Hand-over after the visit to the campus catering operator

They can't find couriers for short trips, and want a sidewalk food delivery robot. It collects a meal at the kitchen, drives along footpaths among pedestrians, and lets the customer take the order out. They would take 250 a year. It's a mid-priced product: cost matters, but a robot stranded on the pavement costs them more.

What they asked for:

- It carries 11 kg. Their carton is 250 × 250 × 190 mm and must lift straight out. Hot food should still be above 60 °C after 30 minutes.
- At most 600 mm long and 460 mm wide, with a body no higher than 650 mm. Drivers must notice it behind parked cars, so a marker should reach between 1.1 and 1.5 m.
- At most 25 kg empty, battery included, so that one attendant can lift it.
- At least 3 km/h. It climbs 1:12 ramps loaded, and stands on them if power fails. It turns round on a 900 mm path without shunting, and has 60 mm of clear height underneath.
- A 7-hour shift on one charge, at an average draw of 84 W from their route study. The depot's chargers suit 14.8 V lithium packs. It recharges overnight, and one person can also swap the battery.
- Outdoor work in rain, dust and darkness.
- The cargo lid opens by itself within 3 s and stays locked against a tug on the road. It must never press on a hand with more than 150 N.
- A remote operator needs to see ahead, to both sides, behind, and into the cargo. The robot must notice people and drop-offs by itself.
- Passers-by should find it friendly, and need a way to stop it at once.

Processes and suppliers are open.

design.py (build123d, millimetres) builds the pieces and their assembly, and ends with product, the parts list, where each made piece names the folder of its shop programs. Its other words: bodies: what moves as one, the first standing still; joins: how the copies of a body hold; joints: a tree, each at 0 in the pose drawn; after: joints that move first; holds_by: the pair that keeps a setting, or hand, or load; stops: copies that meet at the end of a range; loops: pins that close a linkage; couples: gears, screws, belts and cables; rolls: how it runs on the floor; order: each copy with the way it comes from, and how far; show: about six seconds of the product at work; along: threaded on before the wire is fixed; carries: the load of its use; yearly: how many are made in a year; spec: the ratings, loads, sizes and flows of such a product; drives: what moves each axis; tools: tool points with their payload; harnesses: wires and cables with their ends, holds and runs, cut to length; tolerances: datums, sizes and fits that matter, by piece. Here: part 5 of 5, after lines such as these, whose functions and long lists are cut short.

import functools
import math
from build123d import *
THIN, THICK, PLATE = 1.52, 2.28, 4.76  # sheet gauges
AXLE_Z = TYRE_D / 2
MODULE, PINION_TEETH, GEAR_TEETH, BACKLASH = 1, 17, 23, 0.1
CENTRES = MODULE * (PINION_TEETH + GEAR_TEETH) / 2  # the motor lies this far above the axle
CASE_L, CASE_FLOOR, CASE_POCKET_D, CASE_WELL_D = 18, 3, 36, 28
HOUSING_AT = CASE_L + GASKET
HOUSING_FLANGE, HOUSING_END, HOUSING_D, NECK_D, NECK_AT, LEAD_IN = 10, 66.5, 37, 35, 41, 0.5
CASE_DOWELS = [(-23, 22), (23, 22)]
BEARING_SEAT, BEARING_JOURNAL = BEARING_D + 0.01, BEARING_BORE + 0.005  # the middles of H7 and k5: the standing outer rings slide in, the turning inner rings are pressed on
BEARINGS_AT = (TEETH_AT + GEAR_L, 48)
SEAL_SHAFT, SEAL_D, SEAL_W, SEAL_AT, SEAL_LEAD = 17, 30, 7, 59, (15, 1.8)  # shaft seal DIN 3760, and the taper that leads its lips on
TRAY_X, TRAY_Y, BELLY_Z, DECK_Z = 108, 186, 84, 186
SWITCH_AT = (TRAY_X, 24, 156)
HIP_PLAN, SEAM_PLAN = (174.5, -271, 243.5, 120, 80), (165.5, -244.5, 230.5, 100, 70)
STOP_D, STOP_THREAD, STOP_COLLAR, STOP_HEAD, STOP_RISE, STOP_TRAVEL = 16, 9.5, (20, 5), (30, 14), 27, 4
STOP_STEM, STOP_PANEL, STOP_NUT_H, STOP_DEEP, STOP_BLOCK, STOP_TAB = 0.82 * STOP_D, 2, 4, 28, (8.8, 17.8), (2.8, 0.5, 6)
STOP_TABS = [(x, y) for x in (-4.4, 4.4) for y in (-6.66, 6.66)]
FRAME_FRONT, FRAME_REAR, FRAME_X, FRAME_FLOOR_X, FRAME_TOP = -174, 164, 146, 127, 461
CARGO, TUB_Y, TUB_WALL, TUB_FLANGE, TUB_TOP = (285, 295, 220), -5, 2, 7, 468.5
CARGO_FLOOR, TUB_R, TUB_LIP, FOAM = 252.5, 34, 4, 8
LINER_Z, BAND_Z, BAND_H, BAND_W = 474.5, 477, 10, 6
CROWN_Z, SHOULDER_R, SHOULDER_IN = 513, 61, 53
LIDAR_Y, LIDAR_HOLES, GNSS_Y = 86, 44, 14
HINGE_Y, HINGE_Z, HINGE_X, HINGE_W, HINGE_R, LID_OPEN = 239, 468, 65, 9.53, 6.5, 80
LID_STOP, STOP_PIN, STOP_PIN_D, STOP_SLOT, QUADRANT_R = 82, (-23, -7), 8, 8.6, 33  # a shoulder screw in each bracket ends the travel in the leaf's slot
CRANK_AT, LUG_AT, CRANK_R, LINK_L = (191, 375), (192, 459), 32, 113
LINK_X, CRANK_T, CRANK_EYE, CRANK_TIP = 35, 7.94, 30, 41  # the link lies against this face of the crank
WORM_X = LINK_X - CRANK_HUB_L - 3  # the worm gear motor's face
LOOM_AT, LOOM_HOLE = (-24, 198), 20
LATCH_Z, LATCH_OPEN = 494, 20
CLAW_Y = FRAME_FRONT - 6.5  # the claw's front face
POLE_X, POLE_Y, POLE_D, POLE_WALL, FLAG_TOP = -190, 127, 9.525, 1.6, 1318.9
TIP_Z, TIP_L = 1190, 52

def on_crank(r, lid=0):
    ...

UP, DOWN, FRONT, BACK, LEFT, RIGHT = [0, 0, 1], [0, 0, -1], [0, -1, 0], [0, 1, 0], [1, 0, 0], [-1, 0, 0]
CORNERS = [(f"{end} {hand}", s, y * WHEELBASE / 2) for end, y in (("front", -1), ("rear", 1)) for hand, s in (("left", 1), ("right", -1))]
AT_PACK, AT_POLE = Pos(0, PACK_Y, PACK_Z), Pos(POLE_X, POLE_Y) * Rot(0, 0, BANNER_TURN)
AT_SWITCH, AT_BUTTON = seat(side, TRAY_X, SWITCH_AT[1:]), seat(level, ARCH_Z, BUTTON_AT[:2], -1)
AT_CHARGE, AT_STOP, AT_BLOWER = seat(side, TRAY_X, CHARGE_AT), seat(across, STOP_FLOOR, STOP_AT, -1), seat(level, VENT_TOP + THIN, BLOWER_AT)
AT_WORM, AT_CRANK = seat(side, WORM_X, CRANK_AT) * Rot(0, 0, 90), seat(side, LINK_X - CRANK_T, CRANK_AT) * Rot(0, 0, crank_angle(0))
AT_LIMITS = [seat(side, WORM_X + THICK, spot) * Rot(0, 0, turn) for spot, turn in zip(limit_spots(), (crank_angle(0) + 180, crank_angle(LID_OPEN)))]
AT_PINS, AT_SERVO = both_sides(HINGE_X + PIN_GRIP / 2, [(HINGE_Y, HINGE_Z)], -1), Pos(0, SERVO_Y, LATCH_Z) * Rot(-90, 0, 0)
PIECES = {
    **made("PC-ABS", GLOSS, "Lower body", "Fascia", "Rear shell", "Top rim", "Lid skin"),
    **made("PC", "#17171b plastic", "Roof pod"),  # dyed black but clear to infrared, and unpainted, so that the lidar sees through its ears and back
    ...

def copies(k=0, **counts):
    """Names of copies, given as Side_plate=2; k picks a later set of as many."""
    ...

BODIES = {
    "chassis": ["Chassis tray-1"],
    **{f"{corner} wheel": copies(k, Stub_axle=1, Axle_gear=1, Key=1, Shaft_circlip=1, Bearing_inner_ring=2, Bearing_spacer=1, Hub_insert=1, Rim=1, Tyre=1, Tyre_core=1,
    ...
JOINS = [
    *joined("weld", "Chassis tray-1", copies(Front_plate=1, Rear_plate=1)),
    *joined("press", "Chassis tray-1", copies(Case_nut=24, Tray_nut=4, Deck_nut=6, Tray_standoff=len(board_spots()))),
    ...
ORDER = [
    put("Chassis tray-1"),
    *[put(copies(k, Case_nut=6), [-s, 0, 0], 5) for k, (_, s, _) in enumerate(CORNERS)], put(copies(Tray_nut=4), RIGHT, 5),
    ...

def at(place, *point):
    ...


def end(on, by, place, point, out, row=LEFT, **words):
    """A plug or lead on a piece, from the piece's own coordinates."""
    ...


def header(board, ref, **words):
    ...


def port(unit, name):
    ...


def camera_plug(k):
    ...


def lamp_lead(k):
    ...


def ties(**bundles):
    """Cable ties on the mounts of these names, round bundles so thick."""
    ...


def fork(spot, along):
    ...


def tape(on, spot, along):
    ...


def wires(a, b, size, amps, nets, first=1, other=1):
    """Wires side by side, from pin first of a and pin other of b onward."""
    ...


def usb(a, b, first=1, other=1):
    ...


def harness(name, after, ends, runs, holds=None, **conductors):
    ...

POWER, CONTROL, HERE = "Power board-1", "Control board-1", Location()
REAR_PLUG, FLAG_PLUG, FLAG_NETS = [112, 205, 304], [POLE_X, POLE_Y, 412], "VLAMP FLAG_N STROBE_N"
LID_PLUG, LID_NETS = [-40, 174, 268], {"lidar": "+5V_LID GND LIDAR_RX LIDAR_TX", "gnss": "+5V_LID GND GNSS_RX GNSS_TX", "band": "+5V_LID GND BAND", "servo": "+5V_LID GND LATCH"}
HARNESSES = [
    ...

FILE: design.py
    harness("Flag lamp", "Flag lamp-1", {"lamp": end("Flag lamp-1", "lead", AT_POLE, (0, 0, TIP_Z + TIP_L - 10), DOWN),  # the jack swivels while the pole is screwed in
                                         "jack": {"by": "jack", "at": FLAG_PLUG, "out": UP, "row": LEFT, "mates": "Flag feed.jack", "fitted_in_place": True, "after": "@flag"}},
            [["jack", "lamp"]], wires=wires("jack", "lamp", "AWG26", 0.1, FLAG_NETS)),
    harness("Rear bay", "Unit screw-1",
            {"drive": header(CONTROL, "J6"), "lamps": header(CONTROL, "J7", keyed="by its length"),
             "plug": {"by": "push-pull 8", "at": REAR_PLUG, "out": DOWN, "row": LEFT, "mates": "Rear shell.plug"},
             "motor": end("Lid motor-1", "lead", AT_WORM, (-104, 0, -16.5), RIGHT, BACK), "button": end("Lid button-1", "solder", AT_BUTTON, (0, 0, -23), DOWN, pitch=5),
             **{f"limit{k}": end(f"Limit sensor-{k + 1}", "lead", place, (0, 12, 5), BACK) for k, place in enumerate(AT_LIMITS)}},
            [["drive", [72, -34, 226], [110, -20, 218], [116, 10, 200], "left"], ["lamps", [95, -66, 218], [118, -30, 206], "left"],
             {"via": ["left", "aft", [110.5, 112, 207], [110, 135, 212], [98, 170, 226], "bay"], "cover": "braid"},
             ["bay", [120, 186, 252], [140, 183, 254], "button"], ["bay", [60, 198, 238], [8, 192, 242], "motor"], ["bay", [104, 204, 244], "plug"],
             ["bay", [45, 180, 268], "limits", [24, 186, 318], "limit0"], ["limits", [25, 170, 350], "bracket", [25, 176, 416], [24, 195, 426], "limit1"]],
            {**ties(left=7.5, aft=8, limits=3), "bracket": tape("Motor bracket-1", [26, FRAME_REAR + THICK + 1.5, 385], UP), "bay": fork([90, 186, 236], BACK)},
            wires=wires("drive", "motor", "AWG22", 1.2, "LID_A LID_B") + wires("drive", "motor", "AWG26", 0.02, "+5V_AUX GND ENC_A ENC_B", 3, 3)
            + wires("drive", "limit0", "AWG26", 0.02, "+5V_AUX GND SHUT", 7) + wires("drive", "limit1", "AWG26", 0.02, "+5V_AUX GND OPEN", 10)
            + wires("drive", "button", "AWG26", 0.01, "BUTTON GND", 13) + wires("lamps", "plug", "AWG24", 0.1, "VLAMP TAIL_N VLAMP TAIL_N RUN RUN_SW")
            + wires("lamps", "plug", "AWG22", 1.2, "VSTOP VLID", 7, 7)),
    harness("Rear shell", "Stop contacts-1",
            {"plug": {"by": "push-pull 8", "at": REAR_PLUG, "out": UP, "row": LEFT, "mates": "Rear bay.plug", "fitted_in_place": True, "after": "@back"},
             "stop": end("Stop contacts-1", "solder", AT_STOP, (0, 0, -STOP_DEEP), DOWN,
                         pins={str(n): at(AT_STOP, *tab, -STOP_DEEP - STOP_TAB[2]) for n, tab in enumerate(STOP_TABS, 1)}),
             "lamp0": lamp_lead(2), "lamp1": lamp_lead(3)},
            [["plug", [106, 190, 358], [88, 178, 365], "stop"], ["plug", [98, 222, 352], "side"], ["side", [74, 212, 280], "lamp1"],
             ["side", [66, 232, 274], "back", [-22, 233, 273], [-48, 212, 284], "lamp0"]],
            {"side": tape("Rear shell-1", [84, 233.2, 310], DOWN), "back": tape("Rear shell-1", [0, 238.4, 272], RIGHT)},
            wires=wires("plug", "lamp0", "AWG24", 0.1, "VLAMP TAIL_N") + wires("plug", "lamp1", "AWG24", 0.1, "VLAMP TAIL_N", 3)
            + wires("plug", "stop", "AWG24", 0.05, "RUN RUN_SW", 5) + wires("plug", "stop", "AWG22", 1.2, "VSTOP VLID", 7, 3)),
    harness("Rear camera", "Unit screw-1", {"computer": port("Computer", "rear"), "camera": camera_plug(2)},
            [["computer", [70, 200, 212], [15, 224, 240], [0, 224, 330], "camera"]], cables=[usb("computer", "camera")]),
    harness("Lid feed", "Unit screw-1", {"control": header(CONTROL, "J9"), "computer": port("Computer", "cargo"),
                                         "plug": {"by": "push-pull 18", "at": LID_PLUG, "out": DOWN, "row": LEFT, "mates": "Lid loom.plug"}},
            [["control", [-28, -22, 222], [-17, 20, 212], "middle", [-20, 130, 210], [-34, 158, 211], "plug"], ["computer", [40, 190, 208], [-20, 192, 204], "plug"]], ties(middle=4.6),
            wires=wires("control", "plug", "AWG26", 0.6, " ".join(LID_NETS.values())), cables=[usb("computer", "plug", 1, 15)]),
    harness("Lid loom", "Camera screw-7",
            {"plug": {"by": "push-pull 18", "at": LID_PLUG, "out": UP, "row": LEFT, "mates": "Lid feed.plug", "fitted_in_place": True, "after": "Shoulder screw-1"},
             "camera": camera_plug(3),
             "lidar": end("Lidar-1", "JST GH 4", HERE, (0, LIDAR_Y, CROWN_Z), DOWN, keyed="by its length"),
             "gnss": end("GNSS receiver-1", "JST GH 4", HERE, (0, GNSS_Y, CROWN_Z), DOWN, keyed="by its length"),
             "band": end("LED strip-1", "solder", HERE, (BAND_W + 1.6 - SEAM_PLAN[0], 135, BAND_Z + 5), LEFT, BACK),
             "servo": end("Latch servo-1", "lead", AT_SERVO, (-16.7, 0, -12), RIGHT, BACK)},
            [["plug", "loom"], {"via": ["loom", [-36, 198, 352], [-72, 215, 385], [-32, 200, 435], [*LOOM_AT, 470], [-24, 186, 494], "lid"], "cover": "braid"},
             ["lid", [-8, 120, 488], [14, 100, 490], "lidar"], ["lid", [-45, 130, 488], [-80, 135, 488], "edge", "band"],
             ["lid", "roof", [-22, 8, 490], [-4, -4, 490], "gnss"], ["roof", [-42, -5, 494], "camera"],
             ["roof", [-14, -45, 490], "brow", [-40, -165, 490], [-41, -194, 492], [-34, -208, 494], "servo"]],
            {**ties(lid=6, roof=5, brow=2.5, edge=2.5), "loom": {**ties(loom=7)["loom"], "after": "Shoulder screw-1"}},
            wires=[wire for (name, nets), first in zip(LID_NETS.items(), (1, 5, 9, 12)) for wire in wires("plug", name, "AWG26 flex", 0.6, nets, first)],
            cables=[usb("plug", "camera", 15)]),
]

WHEEL_RATIO = GEAR_TEETH / PINION_TEETH
product = {
    "name": "Sidewalk food delivery robot",
    "yearly": 250,
    "pieces": PIECES,
    "bodies": BODIES,
    "joins": JOINS,
    "joints": [
        *[{"name": f"{corner} {name}", "type": "hinge", "on": "chassis", "moves": f"{corner} {name}", "at": [s * x, y, z], "axis": LEFT}
          for name, x, z in (("wheel", TRAY_X + NECK_AT, AXLE_Z), ("pinion", TRAY_X, AXLE_Z + CENTRES)) for corner, s, y in CORNERS],
        {"name": "lid", "type": "hinge", "on": "chassis", "moves": "lid", "at": [0, HINGE_Y, HINGE_Z], "axis": RIGHT, "range": [0, LID_STOP], "after": {"latch": LATCH_OPEN}},
        {"name": "latch", "type": "hinge", "on": "lid", "moves": "claw", "at": [0, CLAW_Y, LATCH_Z], "axis": BACK, "range": [0, LATCH_OPEN]},
        {"name": "crank", "type": "hinge", "on": "chassis", "moves": "crank", "at": [WORM_X, *CRANK_AT], "axis": LEFT},  # swings 114 degrees between its limit sensors
        {"name": "link", "type": "hinge", "on": "crank", "moves": "link", "at": [LINK_X + 3, *on_crank(CRANK_R)], "axis": LEFT},
        {"name": "main switch", "type": "hinge", "on": "chassis", "moves": "knob", "at": list(SWITCH_AT), "axis": LEFT, "range": [0, 90],
         "holds_by": ["Main switch-1", "Switch knob-1"]},
        {"name": "stop", "type": "slide", "on": "chassis", "moves": "stop head", "at": at(AT_STOP, 0, 0, STOP_RISE), "axis": FRONT, "range": [0, STOP_TRAVEL],
         "holds_by": ["Stop button-1", "Stop head-1"]},
    ],
    "stops": [{"joint": "lid", "at": LID_STOP, "between": [f"Hinge leaf-{n}", f"Stop screw-{n}"]} for n in (1, 2)],
    "loops": [{"between": ["link", "lid"], "at": [LINK_X + 3, *LUG_AT], "axis": LEFT}],
    "couples": [{"follows": f"{corner} pinion", "drive": f"{corner} wheel", "ratio": -WHEEL_RATIO, "between": copies(k, Pinion=1, Axle_gear=1)}
                for k, (corner, _, _) in enumerate(CORNERS)],
    "drives": [
        # 2.7 N m at 4.8 A and 4.05 at 7.2 A, through 23:17 at 97%; a loaded turn on the spot asks 3.3 to 3.5 on dry paving, and the brake holds 2.8
        *[{"joint": f"{corner} wheel", "by": copies(k, Wheel_motor=1, Motor_shaft=1), "rated": 3.5, "peak": 5.3, "speed": 595, "brake": True}
          for k, (corner, _, _) in enumerate(CORNERS)],
        # Means over the stroke: the linkage gives 14 N m at the shut lid, which asks 3.4, and 3.4 N m at 60 degrees, where it asks 1.4; the brake is the worm
        {"joint": "lid", "by": ["Lid motor-1", "Lid motor shaft-1"], "rated": 4.5, "peak": 9, "speed": 42, "brake": True},
        {"joint": "latch", "by": ["Latch servo-1", "Servo output-1"], "rated": 0.06, "peak": 0.18, "speed": 500},
    ],
    "rolls": {"along": FRONT, "wheels": [[f"{corner} wheel", f"Tyre-{k + 1}"] for k, (corner, _, _) in enumerate(CORNERS)]},
    "tools": [{"on": "Cargo tub-1", "at": [0, TUB_Y, CARGO_FLOOR], "payload_kg": 11}],
    "carries": [{"on": ["Cargo tub-1"], "newtons": 108}],
    "tolerances": {
        "Gear case": {"general": "ISO 2768-mK", "features": [{"at": [*spot, CASE_L - 2], "size": "H7", "position": 0.02} for spot in CASE_DOWELS]},
        "Bearing housing": {"general": "ISO 2768-fH", "features": [{"at": [0, 0, BEARINGS_AT[1]], "size": "JS7", "ra": 0.8},
                                                                   {"at": [0, CENTRES, HOUSING_AT + 3], "size": "H7", "position": 0.02},
                                                                   *[{"at": [*spot, HOUSING_AT + 2], "size": "H7", "position": 0.02} for spot in CASE_DOWELS]]},
        "Stub axle": {"general": "ISO 2768-fH", "features": [{"at": [BEARING_JOURNAL / 2, 0, BEARINGS_AT[1]], "size": "js5", "ra": 0.4},
                                                             {"at": [SEAL_SHAFT / 2, 0, SEAL_AT + 3], "size": "h8", "ra": 0.4}]},
        **{name: {"general": "ISO 2768-fH"} for name in ("Axle gear", "Bearing spacer")},
    },
    "order": ORDER,
    "harnesses": HARNESSES,
    "show": [{"light": True, "seconds": 0.4}, {"move": {"roll": 560}, "seconds": 1.8}, {"move": {"latch": LATCH_OPEN}, "seconds": 0.3}, {"move": {"lid": LID_OPEN}, "seconds": 2},
             {"move": {"lid": 0}, "seconds": 2}, {"move": {"latch": 0}, "seconds": 0.3}, {"move": {"roll": 0}, "seconds": 1.4}],
    "spec": {"size": [403, 532, FLAG_TOP], "grams": 20500, "volts": 14.8, "watts": 84, "run_hours": 7,
             "use": "outdoor"},
}
